Hand-over from the customer visit: indoor micro quadcopter

The customer is a toy brand that sells only through its own web shop. They want a very small quadcopter, without a camera, for players of 14 and up to fly around the living room. They expect to sell 100,000 a year.

Their returns are mostly toys that arrive flat or broken, or that lose a propeller in the first week. So it must still fly after six months in a warehouse, survive a 1.5 m fall onto a hard floor, and take a 30 N thumb press on top while standing on a table. A buyer must be able to change a propeller without tools, with about 15 N. If a blade is caught, the drive must stop within a second.

It ships ready to fly in a tray pocket 55 x 55 mm and 25 mm deep, which is fixed because the tray is shared with other toys. Flying mass is 10 g at most. They want 0.07 hours of hover, just over four minutes, and it should still climb when the charge is nearly gone.

Two things exist already and must be used. One is their 2.4 GHz hand controller. The other is their USB charging lead, which gives 4.2 V at 0.1 A and ends in a two-way, 1.25 mm pitch plug (Molex 51021-0200). A recharge may take 40 minutes. People push and pull that plug with up to 15 N.

The price aim is 6 dollars ex works for the craft alone, without controller, lead or box. They will pay for tooling if it brings the piece price down.

We have our usual toy-trade set-up: toolroom, metal pressing, plastics moulding, electronics assembly, printing, die cutting and packing, with regular suppliers for castings, turned parts, springs, gears, motors, batteries and circuit boards.

**Design reasoning**

**Ten grams in a 55 mm pocket**

The pocket and the mass limit settle most of this, so I start with the rotors. Four in a square need a width of two propeller diameters plus the gap between the discs. With a 1 mm gap, 27 mm propellers would fill the 55 mm exactly. They would hover on about 15% less power, since power falls with diameter, but the tips would touch the tray, which is how blades arrive bent. I take 23 mm propellers on a 24 mm square. That is 47 mm over the discs and leaves 4 mm at each side, enough for a hoop round all four.

Each propeller should lift about 4.4 g at 60,000 rpm and take 0.12 mN m. The body blocks about a tenth of the lift, and the webs that carry the hoop about 1.5% more. My mass list comes to about 9.1 g: motors 3.2, cell 2.35, canopy with its hoop 1.15, lower shell 1.05, board with its parts 1.0, propellers 0.25, leads and pad 0.1. Hover speed is then 60,000 x √(9.1 / (4 x 4.4 x 0.885)), about 46,000 rpm, at 0.07 mN m.

The price picks the motor. Brushless motors would last longer, but each needs six transistors, so 24 in all. A brushed coreless motor needs one. I buy 4 x 12 mm brushed motors with a 0.7 mm shaft, and press the propeller straight onto it: no gears and no extra bearings. The motor is rated at 0.10 mN m and gives 0.45 at stall. Full throttle on a full cell, at 58,000 rpm, asks for 0.12 x (58/60)² = 0.11 mN m. That is just over the steady rating, so full throttle is for bursts. The motor's own two sintered bushes guide the shaft, and the end of the lower one takes the thrust of at most 0.05 N.

**The cell**

Hover draws 0.69 A at 3.7 V, or 2.55 W. Over 0.07 hours that is 0.18 Wh. A 50 mAh cell holds 0.185 Wh. A 70 mAh cell would fly longer, but on the same footprint it is 2.8 mm thicker, which makes the craft 25.1 mm high. Filling it from empty at 0.1 A would also take 42 minutes. Both break the brief, so I stay at 50 mAh in a pouch 7 x 13 x 13.4 mm with its tabs. At 30C it gives 1.5 A, against 1.15 A at full throttle. Four stalled motors would want over 4 A, so the controller must ramp them up.

Six months on a shelf rules out a push button with a sleeping controller: at 5 µA, 4,380 hours take 22 mAh, nearly half the cell. I use a slide switch. One this small shouldn't carry the motor current, so it works the gate of a load transistor that cuts off everything behind it.

**The board is the frame**

I could mould a frame and screw a circuit board to it. That adds a piece, its mass and, with four screws, 400,000 screws a year to drive. Instead the board itself is the frame: 1 mm FR4, cut as an X, with a 4.3 mm hole in each arm for a motor to pass through. A canopy above and a lower shell below clamp it. The charge socket sits on top at the rear, with the switch under it. The aerial is a 29 mm wire, about a quarter wave, curled under the canopy.

Both shells are injection moulded, which suits 100,000 a year. The price aim rules out side slides in the tools, so every window has to form where cavity and core shut on each other.

The canopy is PA6, because the towers that hold the motors thin to about 0.4 mm and have to fill and then grip. Its general wall is 0.8 mm. Each tower has four ribs on a 3.88 mm circle, which the 4.0 mm can crushes as it is pressed up against a collar. I estimate 30 N to press it home. Stall torque is only 0.45 mN m / 2 mm = 0.23 N at the can's surface, so the ribs hold it easily.

The lower shell is PP, which is lighter and stretches well. The same piece in nylon would weigh about a quarter more. It has a cage for the cell and four legs with 4.2 mm bores that slide over the motors. Two ledges in each leg meet the motor's end cap 4 mm above the floor. When someone pushes a propeller on, the shaft bottoms on the end cap and the force runs down the leg to the table. Without the ledges that push would rest on the ribs alone.

At each arm's tip a loop of the lower shell snaps over a lug of the canopy, with 0.35 mm of overlap. The posts are about 0.7 mm thick and bend over 3.0 mm. With a rigid root the strain is 1.5 x 0.7 x 0.35 / 3.0² = 4%. The roots give too, so I expect under 3%, still to be tested.

Between cell and board there is 1.8 mm. A 2.5 mm foam pad, sticky on both faces, fills it, holds the cell down and takes up the clips' 0.15 mm of play.

**Blades that fill**

The propellers are PA6, in two hands, one on each diagonal, so that their torques cancel. Most of the blade is about 0.5 mm thick, thinning to 0.26 mm at the tip. Thinner blades would lift more, but this is what I trust our moulds to fill. Tip speed at 60,000 rpm is 72 m/s, so the pull in an even blade is 1130 x 72² / 2 = 2.9 MPa, which is low for nylon. Three flats in the hub grip 1.8 mm of the shaft.

Bare tips at that speed can cut a finger or injure an eye, so the canopy carries a hoop round all four propellers. It is 0.8 mm thick and 1.4 mm high, stands 1.5 mm outside the tips and adds about 0.35 g. Two webs from each tower hold it and pass more than 1 mm under the blades. They run down to the tower's foot, where the wall is thick enough to feed them and nothing is left that would need a slide.

**Upside down on the bench**

Build starts with the canopy upside down, its collars on a nest that stands inside the hoop. The tested board goes on. Each motor is pressed through it with its leads towards the body, and the leads are soldered in the open. The pad follows. The cell is soldered lying beside the board, then folded onto the pad. The lower shell slides over everything and snaps shut. The propellers go on last. For service the lower shell comes off without pulling a lead, because grooves in the legs let the leads stay with the motors.

**Against the brief**

- Pocket: met, 51.6 x 51.6 mm over the hoop and 22.3 mm high, against 25.
- Mass: met by the list, 9.1 g of 10 with the hoop.
- Hover: not shown. 0.185 / 2.55 = 0.073 hours leaves only 4% to spare and counts the full rated charge, which a cell doesn't give at 14C. The supplier must show 49 mAh at that rate, or the craft must get lighter; to be tested.
- Climb on a low cell: I estimate 11.3 g of lift at 3.5 V against 9.1 g; to be tested.
- Recharge: 30 minutes from empty at a steady 0.1 A; the slow tail is to be tested against 40. That is 2C, which the cell's supplier must allow.
- Controller: a 2.4 GHz radio is on the board; its protocol must come from the customer and go into the firmware, then pairing be tested.
- Plug: the socket fits it. Two soldered hold-downs take the 15 N, with two canopy ribs behind the socket for the push; to be tested.
- Thumb press of 30 N and fall of 1.5 m: to be tested. The hubs stand 5 mm above the crown, so one end cap and its ledges must first be worked out for the whole press.
- Propeller change: no tools, about 15 N estimated when new; to be tested. If the nylon hub slackens as the ribs do, 15 x 7 / 30 = 3.5 N is left against loss, so its grip after ageing must be worked out too.
- Caught blade: missed for now. The stop is planned at 0.5 s, from the supply's sag and the inertial sensor, but the firmware isn't written and there is no fuse behind it. Before release it must be written and shown to stop a held blade within a second, at hover as well as at full throttle.
- Six months' storage: the switch cuts the electronics, but the cell's own protection board stays live; to be tested. Each µA takes 4.4 mAh, so I need its draw from the supplier.
- Price: not costed; that must come before tooling. Brushed direct drive, the board as frame, snap closure and slide-free tools all serve it.

Some weak spots remain. The ribs' grip may fall from 30 N to about 13 N as the nylon takes up moisture, and to 7 N with age; the collar and ledges then keep the motor in place. The blade roots clear the collar by just under 0.4 mm, and under a push the clips' play and stretch may leave only 0.1 to 0.2 mm of that. A clip holds perhaps 8 to 12 N, less than a propeller's 15 N, so the leaflet must say to hold the canopy when pulling one off and to stand the craft on a table when pushing one on. That stays open: the clips must hold over 15 N, or the customer must agree to it. Changing the cell needs a soldering iron.

The hoop guards the propellers from the side only. From above and below, tips at 72 m/s can still cut a finger or injure an eye, and the leaflet must warn of that. Whether a warning is enough is still to be asked of the customer; if not, the guard needs bars above and below. A hard push may also bend the hoop onto the tips, and in a fall it often meets the floor first. How much it stands of either is to be tested.

design.py (build123d, millimetres) builds the pieces and their assembly, and ends with product, the parts list, where each made piece names the folder of its shop programs. Its other words: bodies: what moves as one, the first standing still; joins: how the copies of a body hold; joints: a tree, each at 0 in the pose drawn; stops: copies that meet at the end of a range; cables: drawn only; order: each copy with the way it comes from, and how far; show: about six seconds of the product at work; yearly: how many are made in a year; spec: the ratings, loads, sizes and flows of such a product; drives: what moves each axis; balances: it walks, flies, swims or balances.

FILE: design.py
"""Micro quadcopter: a flight board clamped between two mouldings, with four direct-drive rotors."""
import functools
import math

from build123d import *


# Layout: x right, y forward, the feet on z = 0
PITCH = 24
REACH = PITCH / math.sqrt(2)  # centre to a motor's axis
ARMS = (45, 135, 225, 315)
ROTORS = ("front right", "front left", "rear left", "rear right")
HANDS = (1, -1, 1, -1)  # 1 turns anticlockwise seen from above
BLADE_ANGLES = (-40, 82, -44, 15)
WALL, DRAFT = 0.8, 1
PLAY = 0.15  # between the two mouldings, more than either strays

# The plan that canopy, board and lower shell share
WAIST, WAIST_R = 8, 12.3  # centre to the middle of a side, and that side's radius
POD_R, NECK_R = 3.25, 0.9
NOSE_AT, NOSE_R = 1, 2.75  # the tip of an arm, outward of its motor

# Flight board
BOARD_Z, BOARD_T = 10.6, 1
DECK_Z = BOARD_Z + BOARD_T
BOARD_EDGE = WAIST - WALL - 0.2  # centre to the floor of a notch
KEY_W, KEY_H = 11.2, 0.65  # upstands of the lower shell, which locate the board by its notches
MOTOR_HOLE = 4.3  # clears the can, which the tower locates
TIP_W, TIP_AT = 2.4, 3.7  # the square tip of an arm, in its clip's eye
MOTOR_PAD_AT, MOTOR_PAD_PITCH = 12.5, 1.2
CELL_PAD_X, CELL_PAD_Y = 5.7, -2.8  # one at each side, at the end away from the cell's tabs
AERIAL_AT, AERIAL_HOLE = (6.5, 4.8), 0.4

# Coreless motor 4 x 12, from the front face of its can
MOTOR_D, MOTOR_L, MOTOR_Z = 4, 12, 16.3
CAP_T, CAP_KEY_W, CAP_KEY_H, CAP_KEY_ANGLE = 0.3, 0.9, 0.35, -25  # two keys of the end cap lie in notches of the can
CAP_Z = MOTOR_Z - MOTOR_L - CAP_T
SHAFT_D, SHAFT_OUT = 0.7, 4
CAN_BORE_R, STEM_R, STEM_BORE_R, STEM_L, BUSH_L = 1.8, 0.75, 0.6, 8.6, 1.2
MAGNET_R, MAGNET_L, COIL_R, COIL_T, COIL_END = 1.35, 7.4, 1.7, 0.25, 9.8
COMMUTATOR_R, COMMUTATOR_L, BRUSH_T = 0.55, 1.3, 0.1
MOTOR_LEAD_D, MOTOR_LEAD_PITCH = 0.35, 1.4

# Canopy, from its rim
CROWN, CROWN_R, ARM_H = 5.7, 9.4, 3.8  # the dome's height and spread, and the height of the arms that it falls to
FULLNESS = 2.1  # of the sections: 2 is an ellipse
SKIRT = 0.8  # the dome and towers are built this far past the rim, then trimmed
TOWER_H, TOWER_R, TOWER_MID_R, TOWER_BORE_R = 5.7, 2.5, 2.75, 2.08
COLLAR_H, COLLAR_R, COLLAR_BORE_R = 6.8, 2.05, 1.5
CEILING = MOTOR_Z - DECK_Z  # the can is pressed home against the collar
RIB_BORE, RIB_SPAN, RIB_ANGLES, GRIP_L, RIB_LEAD = MOTOR_D - 0.12, 7, (60, 120, 240, 300), 2.8, 1.2  # ribs that the can crushes, at about 30 N
WINDOW_SPAN, OUTER_SILL, INNER_SILL = 92, 2.5, 4.15
LUG_W, LUG_H, LUG_R = 2.9, 1.05, 4.2  # it ends just inside the clip's face, so that the clip springs back
LUG_RAMP, LUG_LEAD = 0.3, 0.4  # the lead-in under the lug, inward and upward
LAMP_AT, LAMP_L, LAMP_W, LAMP_TIP_W = 10.1, 2.1, 1.9, 0.85
HOOD_W, HOOD_H, HOOD_FRONT, HOOD_SLOT_W, HOOD_SLOT_END = 6, 4.4, 7.6, 3.4, 5.8
BAY_H, LINTEL_W, LINTEL_L = 3.7, 11, 1.4  # the lintel ties the dome together over the socket's bay
STOP_X, STOP_T, STOP_L = 1.85, 0.6, 1.1  # two ribs behind the socket, which back it and stand on the board
LIP_H = BOARD_T - KEY_H - PLAY
HOOP_R, HOOP_T, HOOP_Z, HOOP_TOP = 13.8, 0.8, 7.6, 9  # the guard round all four propellers, 1.5 outside their tips
WEB_W, WEB_ANGLE = 0.9, 65  # two webs at each tower carry the hoop, clear of window and clip
WEB = ((2.2, 0.1), (3.3, 0.1), (3.7, 4.1), (14.4, 6), (14.4, 8.4), (13.4, 8.4), (12.4, 6.7), (2.2, 5.1))  # distance from the motor, height

# Lower shell
ARM_Z, ARM_EDGE_R = 8.7, 0.9
CAGE_W, CAGE_L, CAGE_Z, CAGE_R, CAGE_FLOOR = 15.5, 15.8, 1, 0.9, WALL
SLOT_W, SLOT_PITCH, SLOT_TOP = 2.5, 6.2, 5.9
LEG_INSET = 0.15  # the leg's outside lies towards the body, where its wall carries the lead groove
FOOT_R, FOOT_BORE_R, LEG_BORE = 2.75, 1.85, MOTOR_D + 0.2  # the leg slides over its motor
SLEEVE_Z, BRIDGE_Z, BRIDGE_W, PRONG_GAP, FOOT_END_R = 5.2, 1.8, 2.4, 96, 1.1
LEDGE_Z, LEDGE_GAP = CAP_Z, 2.9  # two ledges seat the end cap, so that a push on the propeller leaves its blades clear of the collar
GROOVE_AT, GROOVE_R, FUNNEL_R = 1, 1.5, 2  # the leads' groove, 80 degrees wide, and the funnel that gathers them
CLIP_IN, CLIP_OUT, CLIP_W, CLIP_TOP, CLIP_EDGE_R = 3.85, 4.55, 5.5, 14.3, 0.2
POST_IN, CLIP_ROOT, RELIEF_Z, RELIEF_R = 3.82, 8.4, 9.8, 0.35  # the posts bend from the floor of a relief, at under 3% strain
CLIP_BACK = 2.5  # clip and lug are curved about an axis this far inward of the motor
CLIP_EYE, EYE_TOP = LUG_W + 2 * PLAY, DECK_Z + LUG_H + PLAY
CAGE_BLEND = 0.8  # where the cage runs into the arms
NOTCH_W, NOTCH_Z = 4.4, 9

# Propeller, from the middle of the blade roots
PROP_Z = 19.7
HUB_R, HUB_TOP, HUB_BAND, HUB_NECK_R, HUB_BOTTOM = 1.45, 2.6, 0.8, 1.25, -2.1
DIMPLE_R, DIMPLE_DEEP = 0.35, 0.1  # in the hub's tip, round the gate
PROP_BORE, PROP_RIB_BORE, PROP_GRIP = SHAFT_D + 0.1, SHAFT_D - 0.04, 1.8  # three flats from a ground core pin; on and off with about 15 N
CAMBER = 0.03
TRAIL_T = 0.21  # the trailing edge keeps a land that fills
BLADE_SECTION = (  # share of the width behind the leading edge, share of the thickness, share of the trailing edge's land
    (0.02, 0.45, 0), (0.08, 0.8, 0), (0.2, 0.98, 0), (0.35, 1, 0), (0.55, 1, 0), (0.78, 0.85, 0.05), (1, 0, 1))
BLADE = (
    (0.9, 1.8, 36, -0.2, 0.65), (2.2, 2.1, 28, -0.12, 0.6), (3.6, 2.9, 23, -0.06, 0.56), (5, 3.55, 20, -0.02, 0.54), (6.5, 3.9, 18, 0.02, 0.53),
    (8, 3.85, 16, 0.05, 0.52), (9.4, 3.45, 14, 0.08, 0.5), (10.5, 2.7, 13, 0.11, 0.38), (11.2, 1.7, 12, 0.13, 0.3), (11.5, 0.7, 12, 0.14, 0.26))

# Charge socket: mates with a two-way 1.25 mm PicoBlade plug (Molex 51021-0200)
SOCKET_W, SOCKET_H, SOCKET_L, SOCKET_WALL = 4.25, 3.5, 3.9, 0.45
PIN_PITCH, PIN_D, PIN_Z, PIN_BACK, PIN_HOLE = 1.25, 0.32, 1.9, 4.45, 0.5
ANCHOR_T, ANCHOR_L, ANCHOR_H, ANCHOR_AT = 0.25, 1.3, 1.5, 1.3  # a hold-down in an ear at each side takes the plug's force
ANCHOR_X, ANCHOR_LEG_W, ANCHOR_HOLE = (SOCKET_W + ANCHOR_T) / 2, 0.6, 0.8

# Slide switch: pins and ears of the PCM12 pattern, as they lie with the switch hanging under the board
SWITCH_W, SWITCH_L, SWITCH_H, SWITCH_COVER = 6.7, 2.7, 1.4, 0.15
SWITCH_Y = 0.15 - BOARD_EDGE
KNOB_W, KNOB_H, KNOB_OUT, TRAVEL = 1.3, 1.1, 1.5, 1.5
SWITCH_PINS = (2.25, -0.75, -2.25)  # ON, common, OFF
SWITCH_EAR, SWITCH_EAR_PITCH = 0.4, (7.3, 2.2)  # a soldered ear at each corner of the cover

# Cell and its pad
CELL_W, CELL_T, CELL_L, TAB_L, TAB_T = 13, 7, 12, 1.4, 5.6  # the pouch is 1.0 cm3, which holds 50 mAh at 185 Wh a litre
CELL_Z = CAGE_Z + CAGE_FLOOR
CELL_LEAD_D, CELL_LEAD_X = 0.7, 1.1
PAD_W, PAD_L, PAD_T, PAD_R, PAD_AT = 4.5, 6, 2.5, 0.5, (2.5, 1)  # sticky on both faces; squeezed, it holds the cell down and takes up the clips' play

LOW = (Align.CENTER, Align.CENTER, Align.MIN)
HIGH = (Align.CENTER, Align.CENTER, Align.MAX)


def at_motors(z=0):
    """The four motor axes, each with x pointing outward along its arm."""
    return [Rot(0, 0, a) * Pos(REACH, 0, z) for a in ARMS]


def oblong(x0, x1, y0, y1, r=0):
    with BuildSketch() as outline:
        with Locations(((x0 + x1) / 2, (y0 + y1) / 2)):
            RectangleRounded(x1 - x0, y1 - y0, r) if r else Rectangle(x1 - x0, y1 - y0)
    return outline.sketch


def sector(span, r0, r1):
    """A wedge about +x, between the distances r0 and r1."""
    slope = math.tan(math.radians(span / 2))
    with BuildSketch() as outline:
        Polygon((r0, -r0 * slope), (r1, -r1 * slope), (r1, r1 * slope), (r0, r0 * slope), align=None)
    return outline.sketch


def slab(sketch, z0, z1, taper=0, r=0):
    """A sketch extruded from z0 to z1. A positive taper narrows it on the way; r rounds the edges at z0, except those along y."""
    with BuildPart() as prism:
        extrude(Pos(0, 0, z0) * sketch, abs(z1 - z0), dir=(0, 0, z1 - z0))
        if taper:
            draft(prism.faces().filter_by(Axis.Z, reverse=True), Plane((0, 0, z0), z_dir=(0, 0, z1 - z0)), taper)
        if r:
            fillet([e for e in prism.edges().filter_by_position(Axis.Z, z0 - 0.01, z0 + 0.01) if abs(e.tangent_at().X) > 0.1], r)
    return prism.part


def turned(profile, span=360):
    """A profile of (radius, z) revolved about z, evenly to both sides of +x."""
    with BuildPart() as body:
        with BuildSketch(Plane.XZ.rotated((0, 0, -span / 2))):
            Polygon(*profile, align=None)
        revolve(axis=Axis.Z, revolution_arc=span)
    return body.part


def bowed(profile, span=70):
    """A profile of (distance from the motor, z) swept along the curve of clip and lug."""
    return Pos(-CLIP_BACK, 0) * turned([(r + CLIP_BACK, z) for r, z in profile], span)


def cross(inset=0.0):
    """The X that four hollow sides leave, out to the motors."""
    with BuildSketch() as outline:
        Circle(REACH)
        with PolarLocations(WAIST + WAIST_R, 4):
            Circle(WAIST_R + inset, mode=Mode.SUBTRACT)
    return outline.sketch


def side_strips(outer, inner, width):
    """A strip along the middle of each hollow side, between two insets."""
    with BuildSketch() as strips:
        add(cross(outer))
        add(cross(inner), mode=Mode.SUBTRACT)
        with BuildSketch(mode=Mode.INTERSECT):
            Rectangle(width, PITCH)
            Rectangle(PITCH, width)
    return strips.sketch


# ---------------------------------------------------------------- Canopy

def dome_height(p, wall):
    """The crest falls towards the motors, and each side rounds off to its rim."""
    r2, centre = p.X ** 2 + p.Y ** 2, WAIST + WAIST_R
    at_rim = (r2 + centre ** 2 - (WAIST_R + wall) ** 2) ** 2 / (2 * centre ** 2) - r2
    crest = ARM_H - wall + (CROWN - ARM_H) * math.exp(-(r2 / CROWN_R ** 2) ** 1.5)
    return crest * max(1 - abs((p.Y ** 2 - p.X ** 2) / at_rim) ** FULLNESS, 0) ** (1 / FULLNESS)


def dome_rib(share, wall):
    """A section from the crest of the front right arm down to the front rim, that share of the way out to the motor."""
    centre, radius = WAIST + WAIST_R, WAIST_R + wall
    turn = share * (math.pi / 4 + math.asin((REACH - centre / math.sqrt(2)) / radius))
    crest, rim = Vector(PITCH / 2, PITCH / 2) * share, Vector(radius * math.sin(turn), centre - radius * math.cos(turn))
    on_dome = lambda t: (p := crest + (rim - crest) * t) + Vector(0, 0, dome_height(p, wall))
    points = [on_dome(math.sin(math.radians(a))) for a in range(0, 91, 10)] + [rim - Vector(0, 0, SKIRT)]
    ways = [(on_dome(0.001) - on_dome(-0.001)) * 87, Vector(0, 0, -SKIRT)]
    return Edge.make_spline(points, ways, parameters=list(range(len(points))), scale=False)


@functools.cache
def dome(wall=0.0):
    """The body and its four arms; with wall, the room inside."""
    flank = Shell.make_loft([Wire([dome_rib(k / 12, wall)]) for k in range(13)]).face()
    skin = Shell([f.rotate(Axis.Z, a - 45) for a in ARMS for f in (flank, flank.mirror(Plane((0, 0, 0), z_dir=(1, -1, 0))))])
    ends, floor = [], skin.edges().filter_by_position(Axis.Z, -SKIRT - 0.01, -SKIRT + 0.01)
    for a in ARMS:
        rib = dome_rib(1, wall)
        arch = [e.rotate(Axis.Z, a - 45) for e in (rib, rib.mirror(Plane((0, 0, 0), z_dir=(1, -1, 0))))]
        floor.append(sill := Edge.make_line(arch[0] @ 1, arch[1] @ 1))
        ends.append(Face(Wire([*arch, sill])))
    return Solid(Shell([*skin.faces(), *ends, Face(Wire(floor))])).fix()


def tower():
    with BuildPart() as cone:
        with BuildSketch(Plane.XZ):
            with BuildLine():
                ThreePointArc((POD_R + 0.2, -SKIRT), (TOWER_MID_R, TOWER_H / 2), (TOWER_R, TOWER_H))
                Polyline((TOWER_R, TOWER_H), (0, TOWER_H), (0, -SKIRT), (POD_R + 0.2, -SKIRT))
            make_face()
        revolve(axis=Axis.Z)
        fillet(cone.edges().group_by(Axis.Z)[-1], 0.3)
    return cone.part


def lug():
    """The catch at an arm's tip, with its lead-in below, on the nose that carries it."""
    with BuildPart() as catch:
        add(bowed([(2.2, 0), (LUG_R - LUG_RAMP, 0), (LUG_R, LUG_LEAD), (LUG_R - 0.02, LUG_H), (2.2, LUG_H)]))
        add(slab(oblong(0, 5, -LUG_W / 2, LUG_W / 2), 0, LUG_H, DRAFT), mode=Mode.INTERSECT)
        with Locations((NOSE_AT, 0)):
            Cone(NOSE_R, NOSE_R - 1, OUTER_SILL + 0.5, align=LOW)
    return catch.part


def lamp_opening():
    with BuildSketch() as outline:
        with Locations((LAMP_AT, 0)):
            Polygon((-LAMP_L / 2, -LAMP_W / 2), (LAMP_L / 2, -LAMP_TIP_W / 2), (LAMP_L / 2, LAMP_TIP_W / 2), (-LAMP_L / 2, LAMP_W / 2), align=None)
        fillet(outline.vertices(), 0.4)
    return slab(outline.sketch, ARM_H - 1.5, CROWN, -DRAFT)


def guard():
    """The hoop round the propellers, on webs that rise from the towers' feet and pass under the blades."""
    half = PITCH / 2 + HOOP_R
    inner = half - HOOP_T
    with BuildPart() as web:
        with BuildSketch(Plane.XZ.offset(-1)):
            Polygon(*WEB, align=None)
        extrude(amount=2)
        add(slab(oblong(0, 16, -WEB_W / 2, WEB_W / 2), 0, HOOP_TOP, DRAFT / 2), mode=Mode.INTERSECT)
    with BuildPart() as hoop:
        add(slab(oblong(-half, half, -half, half, HOOP_R), HOOP_Z, HOOP_TOP, DRAFT))
        add(slab(oblong(-inner, inner, -inner, inner, HOOP_R - HOOP_T), HOOP_Z - 0.1, HOOP_TOP + 0.1, -DRAFT), mode=Mode.SUBTRACT)
        with Locations(*at_motors()):
            for turn in (-WEB_ANGLE, WEB_ANGLE):
                add(web.part, rotation=(0, 0, turn))
    return hoop.part


@functools.cache
def canopy_skin():
    """The canopy as its cavity forms it: solid, with its windows."""
    with BuildPart() as skin:
        add(dome())
        with Locations(*at_motors()):
            add(tower())
        joints = [e for e in skin.edges().filter_by(GeomType.BSPLINE) if e.bounding_box().size.Z > 3 and e.center().length > PITCH / 2]
        fillet(joints, NECK_R)
        split(bisect_by=Plane.XY.offset(-LIP_H))
        with PolarLocations(0, 4):  # the rim that lies on the board; what is left between the arms becomes the lips
            add(slab(oblong(KEY_W / 2, PITCH, KEY_W / 2, PITCH), 0, -SKIRT), mode=Mode.SUBTRACT)
        add(slab(oblong(-HOOD_W / 2, HOOD_W / 2, -HOOD_FRONT, -3, 0.3), 0.5, HOOD_H, DRAFT))
        with Locations(*at_motors()):
            add(lug())
            add(slab(sector(WINDOW_SPAN, 0.8, 4), OUTER_SILL, COLLAR_H, -DRAFT, 0.5), mode=Mode.SUBTRACT)
            add(slab(sector(WINDOW_SPAN - 10, 0.8, 3), INNER_SILL, COLLAR_H, -DRAFT, 0.5), rotation=(0, 0, 180), mode=Mode.SUBTRACT)
            add(turned([(0, 2), (COLLAR_R + 0.05, 2), (COLLAR_R - 0.03, COLLAR_H - 0.12), (COLLAR_R - 0.15, COLLAR_H), (0, COLLAR_H)]))
            add(turned([(0, CEILING - 0.5), (COLLAR_BORE_R, CEILING - 0.5), (COLLAR_BORE_R + 0.05, COLLAR_H + 0.5), (0, COLLAR_H + 0.5)]), mode=Mode.SUBTRACT)
        with PolarLocations(0, 4, ARMS[0]):
            add(lamp_opening(), mode=Mode.SUBTRACT)
        add(slab(oblong(-HOOD_SLOT_W / 2, HOOD_SLOT_W / 2, -WAIST - 1, -HOOD_SLOT_END, WALL / 2), 3, CROWN, -DRAFT), mode=Mode.SUBTRACT)
        add(guard())
    return skin.part


@functools.cache
def canopy_room():
    """What the core forms: the room over the board, the motor pockets with their ribs, and the socket's bay with its lintel and stops."""
    grip, back = CEILING - GRIP_L, SOCKET_L - BOARD_EDGE + PLAY
    with BuildPart() as pocket:
        add(turned([(0, -1), (TOWER_BORE_R + 0.35, -1), (TOWER_BORE_R + 0.35, 0), (TOWER_BORE_R + 0.08, 0.5), (TOWER_BORE_R, CEILING), (0, CEILING)]))
        rib = turned([(RIB_BORE / 2, CEILING + 0.5), (TOWER_BORE_R + 0.15, CEILING + 0.5), (TOWER_BORE_R + 0.15, grip - RIB_LEAD), (RIB_BORE / 2, grip)], RIB_SPAN)
        for angle in RIB_ANGLES:
            add(rib, rotation=(0, 0, angle), mode=Mode.SUBTRACT)
    with BuildPart() as room:
        add(dome(WALL))
        with Locations(*at_motors()):
            add(pocket.part)
        add(slab(oblong(-SOCKET_W / 2 - 0.3, SOCKET_W / 2 + 0.3, -WAIST - 0.8, -2), -1, BAY_H, DRAFT))
        add(slab(oblong(-LINTEL_W / 2, LINTEL_W / 2, -HOOD_SLOT_END - 0.2, LINTEL_L - HOOD_SLOT_END, 0.6), BAY_H, CROWN, -DRAFT), mode=Mode.SUBTRACT)
        with Locations((-STOP_X, 0), (STOP_X, 0)):
            add(slab(oblong(-STOP_T / 2, STOP_T / 2, back, back + STOP_L, 0.2), 0, CROWN, -DRAFT / 2), mode=Mode.SUBTRACT)
    return room.part


def make_canopy():
    with BuildPart() as canopy:
        add(canopy_skin())
        add(canopy_room(), mode=Mode.SUBTRACT)
    return canopy.part


# ---------------------------------------------------------------- Lower shell

def clip_eye():
    return slab(oblong(0, CLIP_OUT + 1, -CLIP_EYE / 2, CLIP_EYE / 2), EYE_TOP, CLIP_ROOT - 1, -DRAFT, 0.25)


@functools.cache
def clip():
    """The loop that rises past the board and catches a lug, on two broad roots that sweep into the leg; its top edge is the lead-in."""
    axis, inside, knee, top = Axis((-CLIP_BACK, 0, 0), (0, 0, 1)), 0.8, BOARD_Z - 0.2, CLIP_TOP + 1
    lip, hollow = POST_IN - 2 * RELIEF_R, RELIEF_Z + RELIEF_R
    with BuildPart() as band:
        with BuildSketch(Plane.XZ):
            with BuildLine():
                Spline((CLIP_OUT, knee), (CLIP_OUT - 0.6, CLIP_ROOT + 0.75), (2.4, CLIP_ROOT), (inside, CLIP_ROOT - 0.2), tangents=((0, -1), (-1, -0.1)))
                Polyline((inside, CLIP_ROOT - 0.2), (inside, BOARD_Z), (lip - 0.03, BOARD_Z), (lip, hollow))
                ThreePointArc((lip, hollow), (POST_IN - RELIEF_R, RELIEF_Z), (POST_IN, hollow))
                Polyline((POST_IN, hollow), (CLIP_IN + 0.01, CLIP_TOP - 0.5), (CLIP_IN + 0.22, CLIP_TOP), (CLIP_IN + 0.22, top), (CLIP_OUT - 0.04, top), (CLIP_OUT, knee))
            make_face()
        revolve(axis=axis)
    with BuildPart() as loop:
        add(band.part.rotate(axis, 180))
        add(slab(oblong(0, CLIP_OUT + 1, -CLIP_W / 2, CLIP_W / 2), CLIP_TOP - 0.01, CLIP_ROOT - 1, -DRAFT / 2, 1), mode=Mode.INTERSECT)
        add(clip_eye(), mode=Mode.SUBTRACT)
        face = loop.faces().filter_by(GeomType.CONE).sort_by(SortBy.AREA)[-1]
        outside = [*face.edges(), *loop.faces().filter_by(GeomType.REVOLUTION).edges()]
        fillet([e for e in outside if outside.count(e) == 1 and e.length > 0.3 and (e @ 0.5).X > inside], CLIP_EDGE_R)
    return loop.part


@functools.cache
def shell_skin():
    """The lower shell as its cavity forms it: solid, with its windows and slots."""
    legs = [p * Pos(-LEG_INSET, 0) for p in at_motors()]
    with BuildPart() as skin:
        add(slab(cross(), BOARD_Z + SKIRT, ARM_Z, DRAFT))
        fillet([e for e in skin.edges().group_by(Axis.Z)[0] if e.length > WAIST], ARM_EDGE_R)
        with Locations(*legs):
            Cone(FOOT_R, POD_R + (POD_R - FOOT_R) * SKIRT / BOARD_Z, BOARD_Z + SKIRT, align=LOW)
        joints = [e for e in skin.edges().filter_by_position(Axis.Z, ARM_Z - 0.01, BOARD_Z + SKIRT / 2) if math.hypot(e.center().X, e.center().Y) > REACH - POD_R - 0.4]
        fillet([e for e in joints if e.length < WAIST], NECK_R - 0.2)
        split(bisect_by=Plane.XY.offset(BOARD_Z + KEY_H), keep=Keep.BOTTOM)
        with PolarLocations(0, 4):  # the board's seat; what is left between the arms becomes the upstands
            add(slab(oblong(KEY_W / 2, PITCH, KEY_W / 2, PITCH), BOARD_Z, DECK_Z, -DRAFT), mode=Mode.SUBTRACT)
        add(slab(oblong(-CAGE_W / 2, CAGE_W / 2, -CAGE_L / 2, CAGE_L / 2, CAGE_R), BOARD_Z, CAGE_Z, DRAFT))
        fillet(skin.edges().filter_by_position(Axis.Z, CAGE_Z - 0.01, CAGE_Z + 0.01), 0.4)
        fillet([e for e in skin.edges() if abs((p := e @ 0.5).Z - ARM_Z) < 0.01 and max(abs(p.X), abs(p.Y)) < WAIST], CAGE_BLEND)
        with Locations(*at_motors()):
            for turn in (0, 180):
                add(slab(sector(PRONG_GAP, 0.6, 3.4), SLEEVE_Z, -1, -1.5), rotation=(0, 0, turn), mode=Mode.SUBTRACT)
            with Locations((0, 0, BRIDGE_Z)):
                add(slab(oblong(-BRIDGE_W / 2, BRIDGE_W / 2, -LEG_BORE / 2, LEG_BORE / 2), 0, WALL))
            Cone(FOOT_BORE_R, FOOT_BORE_R - 0.07, BRIDGE_Z, align=LOW, mode=Mode.SUBTRACT)
        fillet(skin.edges().group_by(Axis.Z)[0].filter_by(GeomType.LINE), FOOT_END_R)
        with Locations(*legs):
            add(turned([(FOOT_R - 0.35, -0.1), (FOOT_R + 0.3, -0.1), (FOOT_R + 0.3, 0.65)]), mode=Mode.SUBTRACT)
        with Locations(*at_motors()):
            add(clip())
        for turn, half in ((0, CAGE_W / 2), (90, CAGE_L / 2), (180, CAGE_W / 2), (270, CAGE_L / 2)):
            for y in (-SLOT_PITCH / 2, SLOT_PITCH / 2):
                slot = slab(oblong(half - WALL - 0.3, half + 1, y - SLOT_W / 2, y + SLOT_W / 2), SLOT_TOP, 0, -DRAFT, 0.25)
                add(slot, rotation=(0, 0, turn), mode=Mode.SUBTRACT)
    return skin.part


@functools.cache
def shell_room():
    """What the core forms: cell bay, lead channels, motor bores with their ledges and grooves, and the switch's notch."""
    top, bore = DECK_Z, LEG_BORE / 2
    with BuildPart() as motor_seat:
        add(turned([(0, BRIDGE_Z + WALL), (bore - 0.03, BRIDGE_Z + WALL), (bore, LEDGE_Z + 0.5), (bore + 0.06, BOARD_Z - 0.7), (bore + 0.35, BOARD_Z), (bore + 0.35, top), (0, top)]))
        with PolarLocations(0, 2):
            add(slab(oblong(-bore, bore, LEDGE_GAP / 2, LEG_BORE), LEDGE_Z, BRIDGE_Z, -DRAFT), mode=Mode.SUBTRACT)
        with Locations((-GROOVE_AT, 0)):
            add(turned([(0, SLEEVE_Z - 0.3), (GROOVE_R, SLEEVE_Z - 0.3), (GROOVE_R + 0.07, ARM_Z - 0.1), (FUNNEL_R, ARM_Z + 1), (FUNNEL_R + 0.03, top), (0, top)]))
    with BuildPart() as room:
        add(slab(oblong(WALL - CAGE_W / 2, CAGE_W / 2 - WALL, WALL - CAGE_L / 2, CAGE_L / 2 - WALL, 0.6), top, CELL_Z, DRAFT))
        add(slab(cross(WALL + 0.02), top, ARM_Z + WALL, DRAFT / 2))
        with Locations(*at_motors()):
            add(motor_seat.part)
        add(slab(oblong(-NOTCH_W / 2, NOTCH_W / 2, -WAIST - 0.8, -6), NOTCH_Z, top, -DRAFT))
    return room.part


def make_lower_shell():
    with BuildPart() as shell:
        add(shell_skin())
        add(shell_room(), mode=Mode.SUBTRACT)
    return shell.part


# ---------------------------------------------------------------- Flight board

def board_outline():
    with BuildSketch() as outline:
        add(cross())
        with Locations(*at_motors()):
            Circle(POD_R)
        fillet([v for v in outline.vertices() if math.hypot(v.X, v.Y) < REACH], NECK_R)
        with Locations(*[p * Pos(NOSE_AT, 0) for p in at_motors()]):
            Circle(NOSE_R - 0.1)
        with Locations(*at_motors()):
            RectangleRounded(TIP_AT, TIP_W, 0.3, align=(Align.MIN, Align.CENTER))
        add(side_strips(-0.5, WAIST - BOARD_EDGE, KEY_W + 0.6), mode=Mode.SUBTRACT)
        corners = [v for v in outline.vertices() if abs(min(abs(v.X), abs(v.Y)) - KEY_W / 2 - 0.3) < 0.01]
        fillet(sorted(corners, key=lambda v: math.hypot(v.X, v.Y))[:8], 0.5)
        with Locations(*at_motors()):
            Circle(MOTOR_HOLE / 2, mode=Mode.SUBTRACT)
    return outline.sketch


def make_flight_board():
    with BuildPart() as board:
        extrude(board_outline(), BOARD_T)
        with Locations(*[(x, PIN_BACK - BOARD_EDGE, BOARD_T) for x in (-PIN_PITCH / 2, PIN_PITCH / 2)]):
            Hole(PIN_HOLE / 2)
        with Locations(*[(x, ANCHOR_AT - BOARD_EDGE, BOARD_T) for x in (-ANCHOR_X, ANCHOR_X)]):
            Hole(ANCHOR_HOLE / 2)
        with Locations((*AERIAL_AT, BOARD_T)):
            Hole(AERIAL_HOLE / 2)
    return board.part


# ---------------------------------------------------------------- Propellers

def mean_line(row, share, hand):
    """The point that share of the width behind the leading edge, which is the higher one."""
    r, width, pitch, rise, _ = row
    ahead = (0.5 - share) * width
    return Vector(r, hand * ahead, rise + ahead * math.tan(math.radians(pitch)) + 4 * CAMBER * width * share * (1 - share))


def blade_section(row, hand):
    """A cambered section with a round nose, which tapers to a thin trailing edge."""
    _, _, pitch, _, thick = row
    half = Vector(0, 0, 0.5 / math.cos(math.radians(pitch)))
    upper, lower = ([mean_line(row, share, hand) + half * side * (full * thick + land * TRAIL_T) for share, full, land in BLADE_SECTION] for side in (1, -1))
    steps = [math.sqrt(share) for share, _, _ in BLADE_SECTION]
    skin = Edge.make_spline([*upper[::-1], mean_line(row, 0, hand), *lower], parameters=[*(1 - s for s in steps[::-1]), 1, *(1 + s for s in steps)])
    return Wire([skin, Edge.make_line(lower[-1], upper[-1])])


def propeller(hand):
    floor = MOTOR_Z + SHAFT_OUT - PROP_Z  # the shaft bottoms in the bore, which sets the height
    with BuildPart() as prop:
        with BuildSketch(Plane.XZ.rotated((0, 0, 90))):
            with BuildLine():
                Polyline((HUB_R, HUB_BAND), (HUB_R, -HUB_BAND), (HUB_NECK_R + 0.02, -HUB_BAND - 0.5), (HUB_NECK_R, HUB_BOTTOM), (0, HUB_BOTTOM),
                         (0, HUB_TOP - DIMPLE_DEEP), (DIMPLE_R - 0.05, HUB_TOP - DIMPLE_DEEP), (DIMPLE_R, HUB_TOP), (0.5, HUB_TOP))
                Spline((HUB_R, HUB_BAND), (1.2, 1.9), (0.5, HUB_TOP), tangents=((-0.02, 1), (-1, 0.4)))
            make_face()
        revolve(axis=Axis.Z)
        with PolarLocations(0, 2):
            add(Solid.make_loft([blade_section(row, hand) for row in BLADE]))
        with BuildSketch(Plane.XY.offset(floor)):
            Circle(PROP_BORE / 2)
            RegularPolygon(PROP_RIB_BORE / 2, 3, major_radius=False, mode=Mode.INTERSECT)
        extrude(amount=HUB_BOTTOM - floor, mode=Mode.SUBTRACT)
        with Locations((0, 0, HUB_BOTTOM)):  # the lead-in
            Cone(PROP_BORE / 2 + 0.15, PROP_RIB_BORE / 2 - 0.01, floor - PROP_GRIP - HUB_BOTTOM, align=LOW, mode=Mode.SUBTRACT)
    return prop.part


def make_propeller_ccw():
    return propeller(1)


def make_propeller_cw():
    return propeller(-1)


# ---------------------------------------------------------------- Bought: motor

def cap_keys():
    """Two keys across the can's wall, at its open end."""
    with BuildPart() as keys:
        add(turned([(CAN_BORE_R, -MOTOR_L), (MOTOR_D / 2, -MOTOR_L), (MOTOR_D / 2, CAP_KEY_H - MOTOR_L), (CAN_BORE_R, CAP_KEY_H - MOTOR_L)]))
        Box(2 * MOTOR_D, CAP_KEY_W, 3 * MOTOR_L, rotation=(0, 0, CAP_KEY_ANGLE), mode=Mode.INTERSECT)
    return keys.part


def make_motor_can():
    """Drawn can with the stem that carries magnet and bushes."""
    with BuildPart() as can:
        add(turned([(STEM_BORE_R, 0.4), (STEM_R + 0.1, 0.4), (STEM_R + 0.1, 0), (MOTOR_D / 2, 0), (MOTOR_D / 2, -MOTOR_L), (CAN_BORE_R, -MOTOR_L),
                    (CAN_BORE_R, -0.4), (STEM_R, -0.4), (STEM_R, -STEM_L), (STEM_BORE_R, -STEM_L)]))
        fillet(can.edges().filter_by(GeomType.CIRCLE).filter_by_position(Axis.Z, -0.01, 0.01).sort_by(SortBy.RADIUS)[-1], 0.25)
        add(cap_keys(), mode=Mode.SUBTRACT)
    return can.part


def make_motor_magnet():
    return turned([(STEM_R, -STEM_L), (MAGNET_R, -STEM_L), (MAGNET_R, MAGNET_L - STEM_L), (STEM_R, MAGNET_L - STEM_L)])


def make_motor_bush():
    bore = SHAFT_D / 2 + 0.02
    return turned([(bore, 0), (STEM_BORE_R, 0), (STEM_BORE_R, BUSH_L), (bore, BUSH_L)])


def make_motor_end_cap():
    floor, top = 0.4 - MOTOR_L, -COIL_END - 0.3
    with BuildPart() as cap:
        add(turned([(0, -MOTOR_L - CAP_T), (MOTOR_D / 2 - 0.05, -MOTOR_L - CAP_T), (MOTOR_D / 2 - 0.05, -MOTOR_L), (CAN_BORE_R, -MOTOR_L),
                    (CAN_BORE_R, top), (CAN_BORE_R - 0.4, top), (CAN_BORE_R - 0.4, floor), (0, floor)]))
        add(cap_keys())
    return cap.part


def make_motor_brush():
    """A leaf that stands on the end cap and lies against the commutator."""
    with BuildPart() as brush:
        add(slab(oblong(-1.1, 0.5, COMMUTATOR_R, COMMUTATOR_R + BRUSH_T), -COIL_END - 0.4, -COIL_END - 0.9))
        add(slab(oblong(-1.1, -0.8, COMMUTATOR_R, COMMUTATOR_R + 2 * BRUSH_T), -COIL_END - 0.4, 0.4 - MOTOR_L))
    return brush.part


def make_motor_shaft():
    with BuildPart() as shaft:
        with Locations((0, 0, SHAFT_OUT)):
            Cylinder(SHAFT_D / 2, SHAFT_OUT + MOTOR_L - 0.43, align=HIGH)
        chamfer(shaft.edges().filter_by(GeomType.CIRCLE).sort_by(Axis.Z)[-1], 0.1)
    return shaft.part


def make_motor_coil():
    """Self-supporting winding, its carrier and the commutator."""
    bore, inner, end = SHAFT_D / 2, COIL_R - COIL_T, -COIL_END - COMMUTATOR_L
    return turned([(bore, -STEM_L - 0.05), (COMMUTATOR_R, -STEM_L - 0.05), (COMMUTATOR_R, 0.7 - COIL_END), (inner, 0.7 - COIL_END), (inner, -0.8), (COIL_R, -0.8),
                   (COIL_R, -COIL_END), (COMMUTATOR_R, -COIL_END), (COMMUTATOR_R, end), (bore, end)])


# ---------------------------------------------------------------- Bought: socket, switch and cell

def make_socket_housing():
    """From the middle of its mouth's lower edge."""
    half, inner = SOCKET_W / 2, SOCKET_W / 2 - SOCKET_WALL
    with BuildPart() as housing:
        add(slab(oblong(-half, half, 0, SOCKET_L), 0, SOCKET_H))
        add(slab(oblong(-inner, inner, 0, SOCKET_L - 0.9), 0.6, SOCKET_H), mode=Mode.SUBTRACT)
        add(slab(oblong(-inner - 0.2, inner + 0.2, 0, SOCKET_L - 0.9), 0.6, 2.4), mode=Mode.SUBTRACT)  # ways for the plug's ribs
        add(slab(oblong(-0.2, 0.2, 0, 1.2), 0.2, 0.6), mode=Mode.SUBTRACT)
        add(slab(oblong(-0.45, 0.45, 1.2, SOCKET_L - 0.9), 0, 0.6), mode=Mode.SUBTRACT)  # window for the plug's catch
        for side in (-1, 1):  # ears for the hold-downs
            with Locations((side * (half + 0.25), ANCHOR_AT, 0)):
                Box(0.5, ANCHOR_L + 0.8, ANCHOR_H, align=LOW)
            with Locations((side * ANCHOR_X, ANCHOR_AT, 0)):
                add(make_socket_anchor(), mode=Mode.SUBTRACT)
        with BuildSketch(Plane.XZ):
            with Locations((-PIN_PITCH / 2, PIN_Z), (PIN_PITCH / 2, PIN_Z)):
                Circle(PIN_D / 2)
        extrude(amount=-SOCKET_L, mode=Mode.SUBTRACT)
    return housing.part


def make_socket_pin():
    with BuildPart() as pin:
        with BuildLine():
            FilletPolyline((0, 0.8, PIN_Z), (0, PIN_BACK, PIN_Z), (0, PIN_BACK, -BOARD_T - 0.4), radius=0.4)
        with BuildSketch(Plane.XZ.offset(-0.8)):
            with Locations((0, PIN_Z)):
                Circle(PIN_D / 2)
        sweep()
    return pin.part


def make_socket_anchor():
    """A T whose head lies in the housing's ear and whose leg is soldered in the board, short of the switch below."""
    with BuildPart() as anchor:
        with Locations((0, 0, ANCHOR_H)):
            Box(ANCHOR_T, ANCHOR_L, ANCHOR_H / 2, align=HIGH)
            Box(ANCHOR_T, ANCHOR_LEG_W, ANCHOR_H + BOARD_T - 0.1, align=HIGH)
    return anchor.part


def make_switch_body():
    """From the middle of its front face's upper edge; it hangs under the board."""
    floor, run = SWITCH_COVER - SWITCH_H, (KNOB_W + TRAVEL) / 2
    with BuildPart() as body:
        add(slab(oblong(-SWITCH_W / 2, SWITCH_W / 2, 0, SWITCH_L), 0, floor))
        add(slab(oblong(-run - 0.1, run + 0.1, 0, 0.5), floor + KNOB_H, floor), mode=Mode.SUBTRACT)
        add(slab(oblong(-run - 0.8, run + 0.8, 0.5, SWITCH_L - 0.5), floor + KNOB_H, floor), mode=Mode.SUBTRACT)
        for x in SWITCH_PINS:
            add(slab(oblong(x - 0.2, x + 0.2, SWITCH_L, SWITCH_L + 0.6), 0, -SWITCH_COVER))
    return body.part


def make_switch_cover():
    half, floor = SWITCH_W / 2, SWITCH_COVER - SWITCH_H
    with BuildPart() as cover:
        add(slab(oblong(-half - SWITCH_COVER, half + SWITCH_COVER, 0, SWITCH_L), 0, -SWITCH_H))
        add(slab(oblong(-half, half, 0, SWITCH_L), 0, floor), mode=Mode.SUBTRACT)
        with Locations((0, SWITCH_L / 2)), GridLocations(*SWITCH_EAR_PITCH, 2, 2):
            Box(SWITCH_EAR, SWITCH_EAR, SWITCH_COVER, align=HIGH)
    return cover.part


def make_switch_knob():
    floor = SWITCH_COVER - SWITCH_H
    with BuildPart() as knob:
        add(slab(oblong(-KNOB_W / 2, KNOB_W / 2, -KNOB_OUT, 1, 0.15), floor + 0.03, floor + KNOB_H - 0.03))
        add(slab(oblong(-KNOB_W / 2 - 0.8, KNOB_W / 2 + 0.8, 0.53, SWITCH_L - 0.53), floor + 0.03, floor + KNOB_H - 0.03))
    return knob.part


def make_cell():
    rear = -(CELL_L + TAB_L) / 2
    with BuildPart() as pouch:
        with BuildSketch(Plane.XZ.offset(-rear)):
            with Locations((0, CELL_T / 2)):
                RectangleRounded(CELL_W, CELL_T, 2.6)
        extrude(amount=-CELL_L)
        fillet(pouch.faces().sort_by(Axis.Y)[0].edges(), 0.8)
    return pouch.part


def make_cell_tabs():
    """The tabs and protection board under their polyimide tape."""
    front = (CELL_L + TAB_L) / 2
    with BuildPart() as tape:
        with BuildSketch(Plane.XZ.offset(-front)):
            with Locations((0, 0.2 + TAB_T / 2)):
                RectangleRounded(CELL_W - 0.6, TAB_T, 1)
        extrude(amount=TAB_L)
        fillet(tape.faces().sort_by(Axis.Y)[-1].edges(), 0.4)
    return tape.part


def make_foam_pad():
    with BuildPart() as pad:
        with BuildSketch():
            RectangleRounded(PAD_W, PAD_L, PAD_R)
        extrude(amount=PAD_T)
    return pad.part


# ---------------------------------------------------------------- Wiring

def lead(place, d, colour, way):
    """A lead through (point, direction) pairs given in that place's coordinates."""
    turn = Rot(place.orientation)
    return {"d": d, "finish": colour, "through": [["frame", list((place * Pos(p)).position), list((turn * Pos(v)).position)] for p, v in way]}


def motor_lead(place, side, colour):
    """From the end cap, up the leg's groove, to its pad under the arm."""
    x, y, bend = -MOTOR_D / 2 - 0.22, side * 0.22, 1.1
    top, pad = BOARD_Z - MOTOR_LEAD_D / 2, side * MOTOR_PAD_PITCH / 2
    return lead(place, MOTOR_LEAD_D, colour, [
        ((x + 2 * bend, side * MOTOR_LEAD_PITCH / 2, CAP_Z + 0.1), (0, 0, -1)), ((x + bend, 2 * y, CAP_Z + 0.1 - bend), (-1, -side * 0.2, 0)),
        ((x, y, CAP_Z + 0.1), (0, 0, 1)), ((x, y, top - bend), (0, 0, 1)), ((x - bend, 1.5 * y, top), (-1, side * 0.2, 0)), ((MOTOR_PAD_AT - REACH, pad, top), (-1, 0, 0))])


def cell_lead(side, colour):
    """From the tabs at the front, beside the foam pad, to its pad at the rear. It is soldered with the cell folded out past the board's front edge."""
    top, bend = BOARD_Z - CELL_LEAD_D / 2, 2.3
    y, z = CELL_L / 2, CELL_Z + TAB_T + bend - 0.2
    return lead(Location(), CELL_LEAD_D, colour, [
        ((side * CELL_LEAD_X, y, z - bend), (0, 0, 1)), ((side * (CELL_PAD_X - bend), y, z), (side, 0, 0)), ((side * CELL_PAD_X, y - bend, z), (0, -1, 0)),
        ((side * CELL_PAD_X, CELL_PAD_Y + 1.7, z), (0, -1, 0)), ((side * CELL_PAD_X, CELL_PAD_Y - 0.3, top), (0, -1, 0.9))])


def aerial():
    """A quarter-wave wire, 29 long, that rises from its pad and curls under the canopy."""
    (x, y), z, bend = AERIAL_AT, DECK_Z + 2.3, 1.3
    left, rear, turn = -5.5, -1.5, 2
    return lead(Location(), MOTOR_LEAD_D, "white pvc", [
        ((x, y, DECK_Z), (0, 0, 1)), ((x - bend, y, z), (-1, 0, 0)), ((left + turn, y, z), (-1, 0, 0)), ((left, y - turn, z), (0, -1, 0)),
        ((left, rear + turn, z), (0, -1, 0)), ((left + turn, rear, z), (1, 0, 0)), ((x - bend, rear, z), (1, 0, 0))])


def copies(*names, count=4):
    return [f"{name}-{k + 1}" for name in names for k in range(count)]


def motor_parts(k):
    """The fixed parts of the motor on that arm, then its turning ones."""
    pair = lambda name: [f"{name}-{2 * k + 1}", f"{name}-{2 * k + 2}"]
    return [f"Motor can-{k + 1}", f"Motor magnet-{k + 1}", f"Motor end cap-{k + 1}", *pair("Motor bush"), *pair("Motor brush")], [f"Motor shaft-{k + 1}", f"Motor coil-{k + 1}"]


PROPELLERS = ("Propeller CCW-1", "Propeller CW-1", "Propeller CCW-2", "Propeller CW-2")
MOTOR = "coreless motor 4 x 12, shaft 0.7, 3.7 V, 0.27 A, 60000 rpm with its propeller, with leads"
SOCKET = "charge socket, 2 pins, 1.25 mm pitch, right angle, with two hold-down legs, 1 A"
SWITCH = "slide switch SPDT, 6.7 x 2.7, 1.5 mm travel, side knob, surface mount, PCM12 pattern without locating pegs"
CELL = "lithium polymer pouch cell 7 x 13 x 13.4, 3.7 V, 50 mAh, 30C, with protection board and 15 mm leads"

if __name__ == "__main__":
    motors = at_motors(MOTOR_Z)
    hubs = [p * Rot(0, 0, blades - arm) for p, arm, blades in zip(at_motors(PROP_Z), ARMS, BLADE_ANGLES)]
    socket, switch = Pos(0, -BOARD_EDGE, DECK_Z), Pos(0, SWITCH_Y, BOARD_Z)
    can, magnet, bush, end_cap, brush = make_motor_can(), make_motor_magnet(), make_motor_bush(), make_motor_end_cap(), make_motor_brush()
    shaft, coil, ccw, cw = make_motor_shaft(), make_motor_coil(), make_propeller_ccw(), make_propeller_cw()
    pin, anchor = make_socket_pin(), make_socket_anchor()
    assembly = Compound(children=[
        Location() * make_lower_shell(),  # Lower shell-1
        Pos(0, 0, BOARD_Z) * make_flight_board(),  # Flight board-1
        Pos(0, 0, DECK_Z) * make_canopy(),  # Canopy-1
        *[p * can for p in motors],  # Motor can
        *[p * magnet for p in motors],  # Motor magnet
        *[p * Pos(0, 0, z) * bush for p in motors for z in (0.4 - BUSH_L, -STEM_L)],  # Motor bush
        *[p * end_cap for p in motors],  # Motor end cap
        *[p * Rot(0, 0, a) * brush for p in motors for a in (0, 180)],  # Motor brush
        *[p * shaft for p in motors],  # Motor shaft
        *[p * coil for p in motors],  # Motor coil
        *[p * ccw for p in hubs[0::2]],  # Propeller CCW
        *[p * cw for p in hubs[1::2]],  # Propeller CW
        socket * make_socket_housing(),  # Socket housing-1
        *[socket * Pos(x, ANCHOR_AT, 0) * anchor for x in (-ANCHOR_X, ANCHOR_X)],  # Socket anchor
        *[socket * Pos(x, 0, 0) * pin for x in (-PIN_PITCH / 2, PIN_PITCH / 2)],  # Socket pin
        switch * make_switch_body(),  # Switch body-1
        switch * make_switch_cover(),  # Switch cover-1
        switch * Pos(-TRAVEL / 2, 0, 0) * make_switch_knob(),  # Switch knob-1
        Pos(0, 0, CELL_Z) * make_cell(),  # Cell-1
        Pos(0, 0, CELL_Z) * make_cell_tabs(),  # Cell tabs-1
        Pos(*PAD_AT, BOARD_Z - PAD_T) * make_foam_pad(),  # Foam pad-1
    ])

product = {
    "name": "Micro quadcopter",
    "yearly": 100000,
    "pieces": {
        "Lower shell": {"folder": "lower_shell", "material": "PP", "finish": "white plastic"},
        "Canopy": {"folder": "canopy", "material": "PA6", "finish": "#f5361e plastic"},
        "Propeller CCW": {"folder": "propeller_ccw", "material": "PA6", "finish": "white plastic"},
        "Propeller CW": {"folder": "propeller_cw", "material": "PA6", "finish": "white plastic"},
        "Flight board": {"folder": "flight_board", "material": "FR4", "finish": "#24452f plastic"},
        "Foam pad": {"folder": "foam_pad", "material": "foam", "finish": "black foam"},
        "Motor can": {"bought": MOTOR, "material": "steel, nickel plated", "finish": "nickel", "grams": 0.33},
        "Motor magnet": {"bought": MOTOR, "material": "neodymium magnet", "finish": "dark grey steel", "grams": 0.22},
        "Motor bush": {"bought": MOTOR, "material": "sintered bronze", "finish": "bronze", "grams": 0.006},
        "Motor end cap": {"bought": MOTOR, "material": "PA6", "finish": "black plastic", "grams": 0.04},
        "Motor brush": {"bought": MOTOR, "material": "silver palladium", "finish": "silver"},
        "Motor shaft": {"bought": MOTOR, "material": "stainless steel", "finish": "steel", "grams": 0.047},
        "Motor coil": {"bought": MOTOR, "material": "copper", "finish": "copper", "grams": 0.15},
        "Socket housing": {"bought": SOCKET, "material": "PA6", "finish": "#e3d3ae plastic", "grams": 0.04},
        "Socket pin": {"bought": SOCKET, "material": "brass, tinned", "finish": "tin", "grams": 0.005},
        "Socket anchor": {"bought": SOCKET, "material": "brass, tinned", "finish": "tin", "grams": 0.004},
        "Switch body": {"bought": SWITCH, "material": "PA6", "finish": "black plastic", "grams": 0.04},
        "Switch cover": {"bought": SWITCH, "material": "steel, tinned", "finish": "tin", "grams": 0.03},
        "Switch knob": {"bought": SWITCH, "material": "PA6", "finish": "#7a5238 plastic", "grams": 0.01},
        "Cell": {"bought": CELL, "material": "foil pouch, lithium polymer", "finish": "silver foil", "grams": 2.05},
        "Cell tabs": {"bought": CELL, "material": "circuit board under polyimide tape", "finish": "#c9a227 plastic", "grams": 0.3},
    },
    "bodies": {
        "frame": ["Lower shell-1"],
        **{f"{rotor} rotor": [*motor_parts(k)[1], PROPELLERS[k]] for k, rotor in enumerate(ROTORS)},
        "knob": ["Switch knob-1"],
    },
    "joins": [
        ["Canopy-1", "Lower shell-1", "snap"],
        *[[can, "Canopy-1", "press"] for can in copies("Motor can")],  # on the tower's four ribs, against its collar
        *[[prop, shaft, "press"] for prop, shaft in zip(PROPELLERS, copies("Motor shaft"))],
        *[[pin, "Flight board-1", "solder"] for pin in copies("Socket pin", "Socket anchor", count=2)],
        ["Switch body-1", "Flight board-1", "solder"],
        ["Switch cover-1", "Flight board-1", "solder"],
        ["Foam pad-1", "Flight board-1", "glue"],
        ["Foam pad-1", "Cell-1", "glue"],
    ],
    "joints": [
        *[{"name": rotor, "type": "hinge", "on": "frame", "moves": f"{rotor} rotor", "at": list(p.position), "axis": [0, 0, hand]}
          for rotor, p, hand in zip(ROTORS, at_motors(MOTOR_Z), HANDS)],
        {"name": "power", "type": "slide", "on": "frame", "moves": "knob", "at": [-TRAVEL / 2, SWITCH_Y, BOARD_Z - SWITCH_H / 2], "axis": [1, 0, 0], "range": [0, TRAVEL]},
    ],
    "stops": [{"joint": "power", "at": at, "between": ["Switch knob-1", "Switch body-1"]} for at in (0, TRAVEL)],
    # Direct drive: 0.44 mN m/A and 3.5 ohm give 0.11 mN m at 60000 rpm and 0.27 A, and 0.45 mN m at stall.
    # A propeller takes 0.12 mN m at 60000 rpm and lifts 4.4 g, of which body and webs block 11.5%. With 0.35 ohm in the cell and 0.14 ohm in each switch,
    # the four lift 14.3 g on a full cell (4.1 V, 58000 rpm), 12.8 g at 3.8 V and 11.3 g at 3.5 V. Its 9.1 g hover at 46000 rpm and 0.07 mN m, for just over 4 minutes.
    "drives": [{"joint": rotor, "by": [f"Motor can-{k + 1}", f"Motor shaft-{k + 1}"], "rated": 0.0001, "peak": 0.00045, "speed": 60000 * 6, "brake": False}
               for k, rotor in enumerate(ROTORS)],
    "balances": True,
    # VBAT: the cell, 3.7 V, 1.5 A steady, by its red and black leads to J2. Its protection board cuts off a short, overcharge and deep discharge.
    # VSW: from VBAT through Q5 (12 A), 3.7 V, 0.69 A hovering, 1.15 A at full throttle. The slide switch SW1 works Q5's gate, so OFF cuts all drives.
    # +3V0: from VSW through U4 (250 mA), 30 mA for the controller U1, the inertial sensor U2 (I2C) and the radio U3 (SPI; aerial wire on J3).
    # Motors front right, front left, rear left, rear right: Q1 to Q4 (1.4 A; stall is 1.06 A) with diodes D1 to D4, two leads each to J4 to J7.
    # U1 ramps the motors up, since four at stall would draw more than the cell gives. It stops all four within 0.5 s when a rotor is blocked, which it tells
    # from the 0.25 V that VSW then sags (SENSE) and from U2 (overturned, or no answer to a motor at full duty). Its firmware isn't written
    # There are no brakes and no encoders: the inertial sensor closes the loop.
    "cables": [
        *[motor_lead(p, side, colour) for p, hand in zip(at_motors(), HANDS)
          for side, colour in zip((-1, 1), ("white pvc", "black pvc") if hand > 0 else ("red pvc", "blue pvc"))],
        cell_lead(1, "red pvc"), cell_lead(-1, "black pvc"), aerial(),
    ],
    # It is built upside down, with the canopy's collars on a nest, which takes the motors' press fits and the clips' push.
    "order": [
        {"put": ["Canopy-1"]},
        {"group": "board", "steps": [
            {"put": ["Flight board-1"]},
            {"put": ["Socket housing-1", *copies("Socket pin", "Socket anchor", count=2)], "from": [0, 0, 1], "travel": 6},
            {"put": ["Switch body-1", "Switch cover-1", "Switch knob-1"], "from": [0, 0, -1], "travel": 5}]},
        {"put": ["@board"], "from": [0, 0, -1], "travel": 8},
        # Each motor is pressed home alone, with its leads towards the body; they are laid along the can and soldered in the open.
        *[{"put": sum(motor_parts(k), []), "from": [0, 0, -1], "travel": 14} for k in range(4)],
        {"put": ["Foam pad-1"], "from": [0, 0, -1], "travel": 10},
        {"put": ["Cell-1", "Cell tabs-1"], "from": [0, 0, -1], "travel": 10},  # soldered beside the board, then folded onto the pad
        {"put": ["Lower shell-1"], "from": [0, 0, -1], "travel": 16},  # it slides over the fixed motors, and comes off without pulling on a lead
        {"put": list(PROPELLERS), "from": [0, 0, 1], "travel": 6},
    ],
    "show": [
        {"move": {"power": TRAVEL}, "seconds": 0.7},
        {"light": True, "seconds": 0.5},
        {"move": {rotor: 720 for rotor in ROTORS}, "seconds": 1.3},
        {"move": {rotor: 2520 for rotor in ROTORS}, "seconds": 1.8, "steady": True},
        {"move": {rotor: 4320 + 360 * hand for rotor, hand in zip(ROTORS, HANDS)}, "seconds": 1.8, "steady": True},
    ],
    "spec": {"grams": 10, "volts": 3.7, "watts": 2.55, "run_hours": 0.07, "loads": [  # hovering, on 0.18 of the cell's 0.185 Wh
        {"on": "Canopy-1", "newtons": 30, "way": [0, 0, -1], "at": [0, 0, DECK_Z + CROWN]},  # a thumb that shuts the four clips
        {"on": "Motor shaft-1", "newtons": 15, "way": [0, 0, -1], "at": [PITCH / 2, PITCH / 2, MOTOR_Z + SHAFT_OUT]},
        *[{"on": "Socket housing-1", "newtons": 15, "way": [0, way, 0], "at": [0, SOCKET_L - 0.5 - BOARD_EDGE, DECK_Z + PIN_Z]} for way in (1, -1)],  # the charging plug
        {"on": PROPELLERS[0], "newtons": 0.05, "way": [0, 0, 1]},  # full thrust
    ]},
}
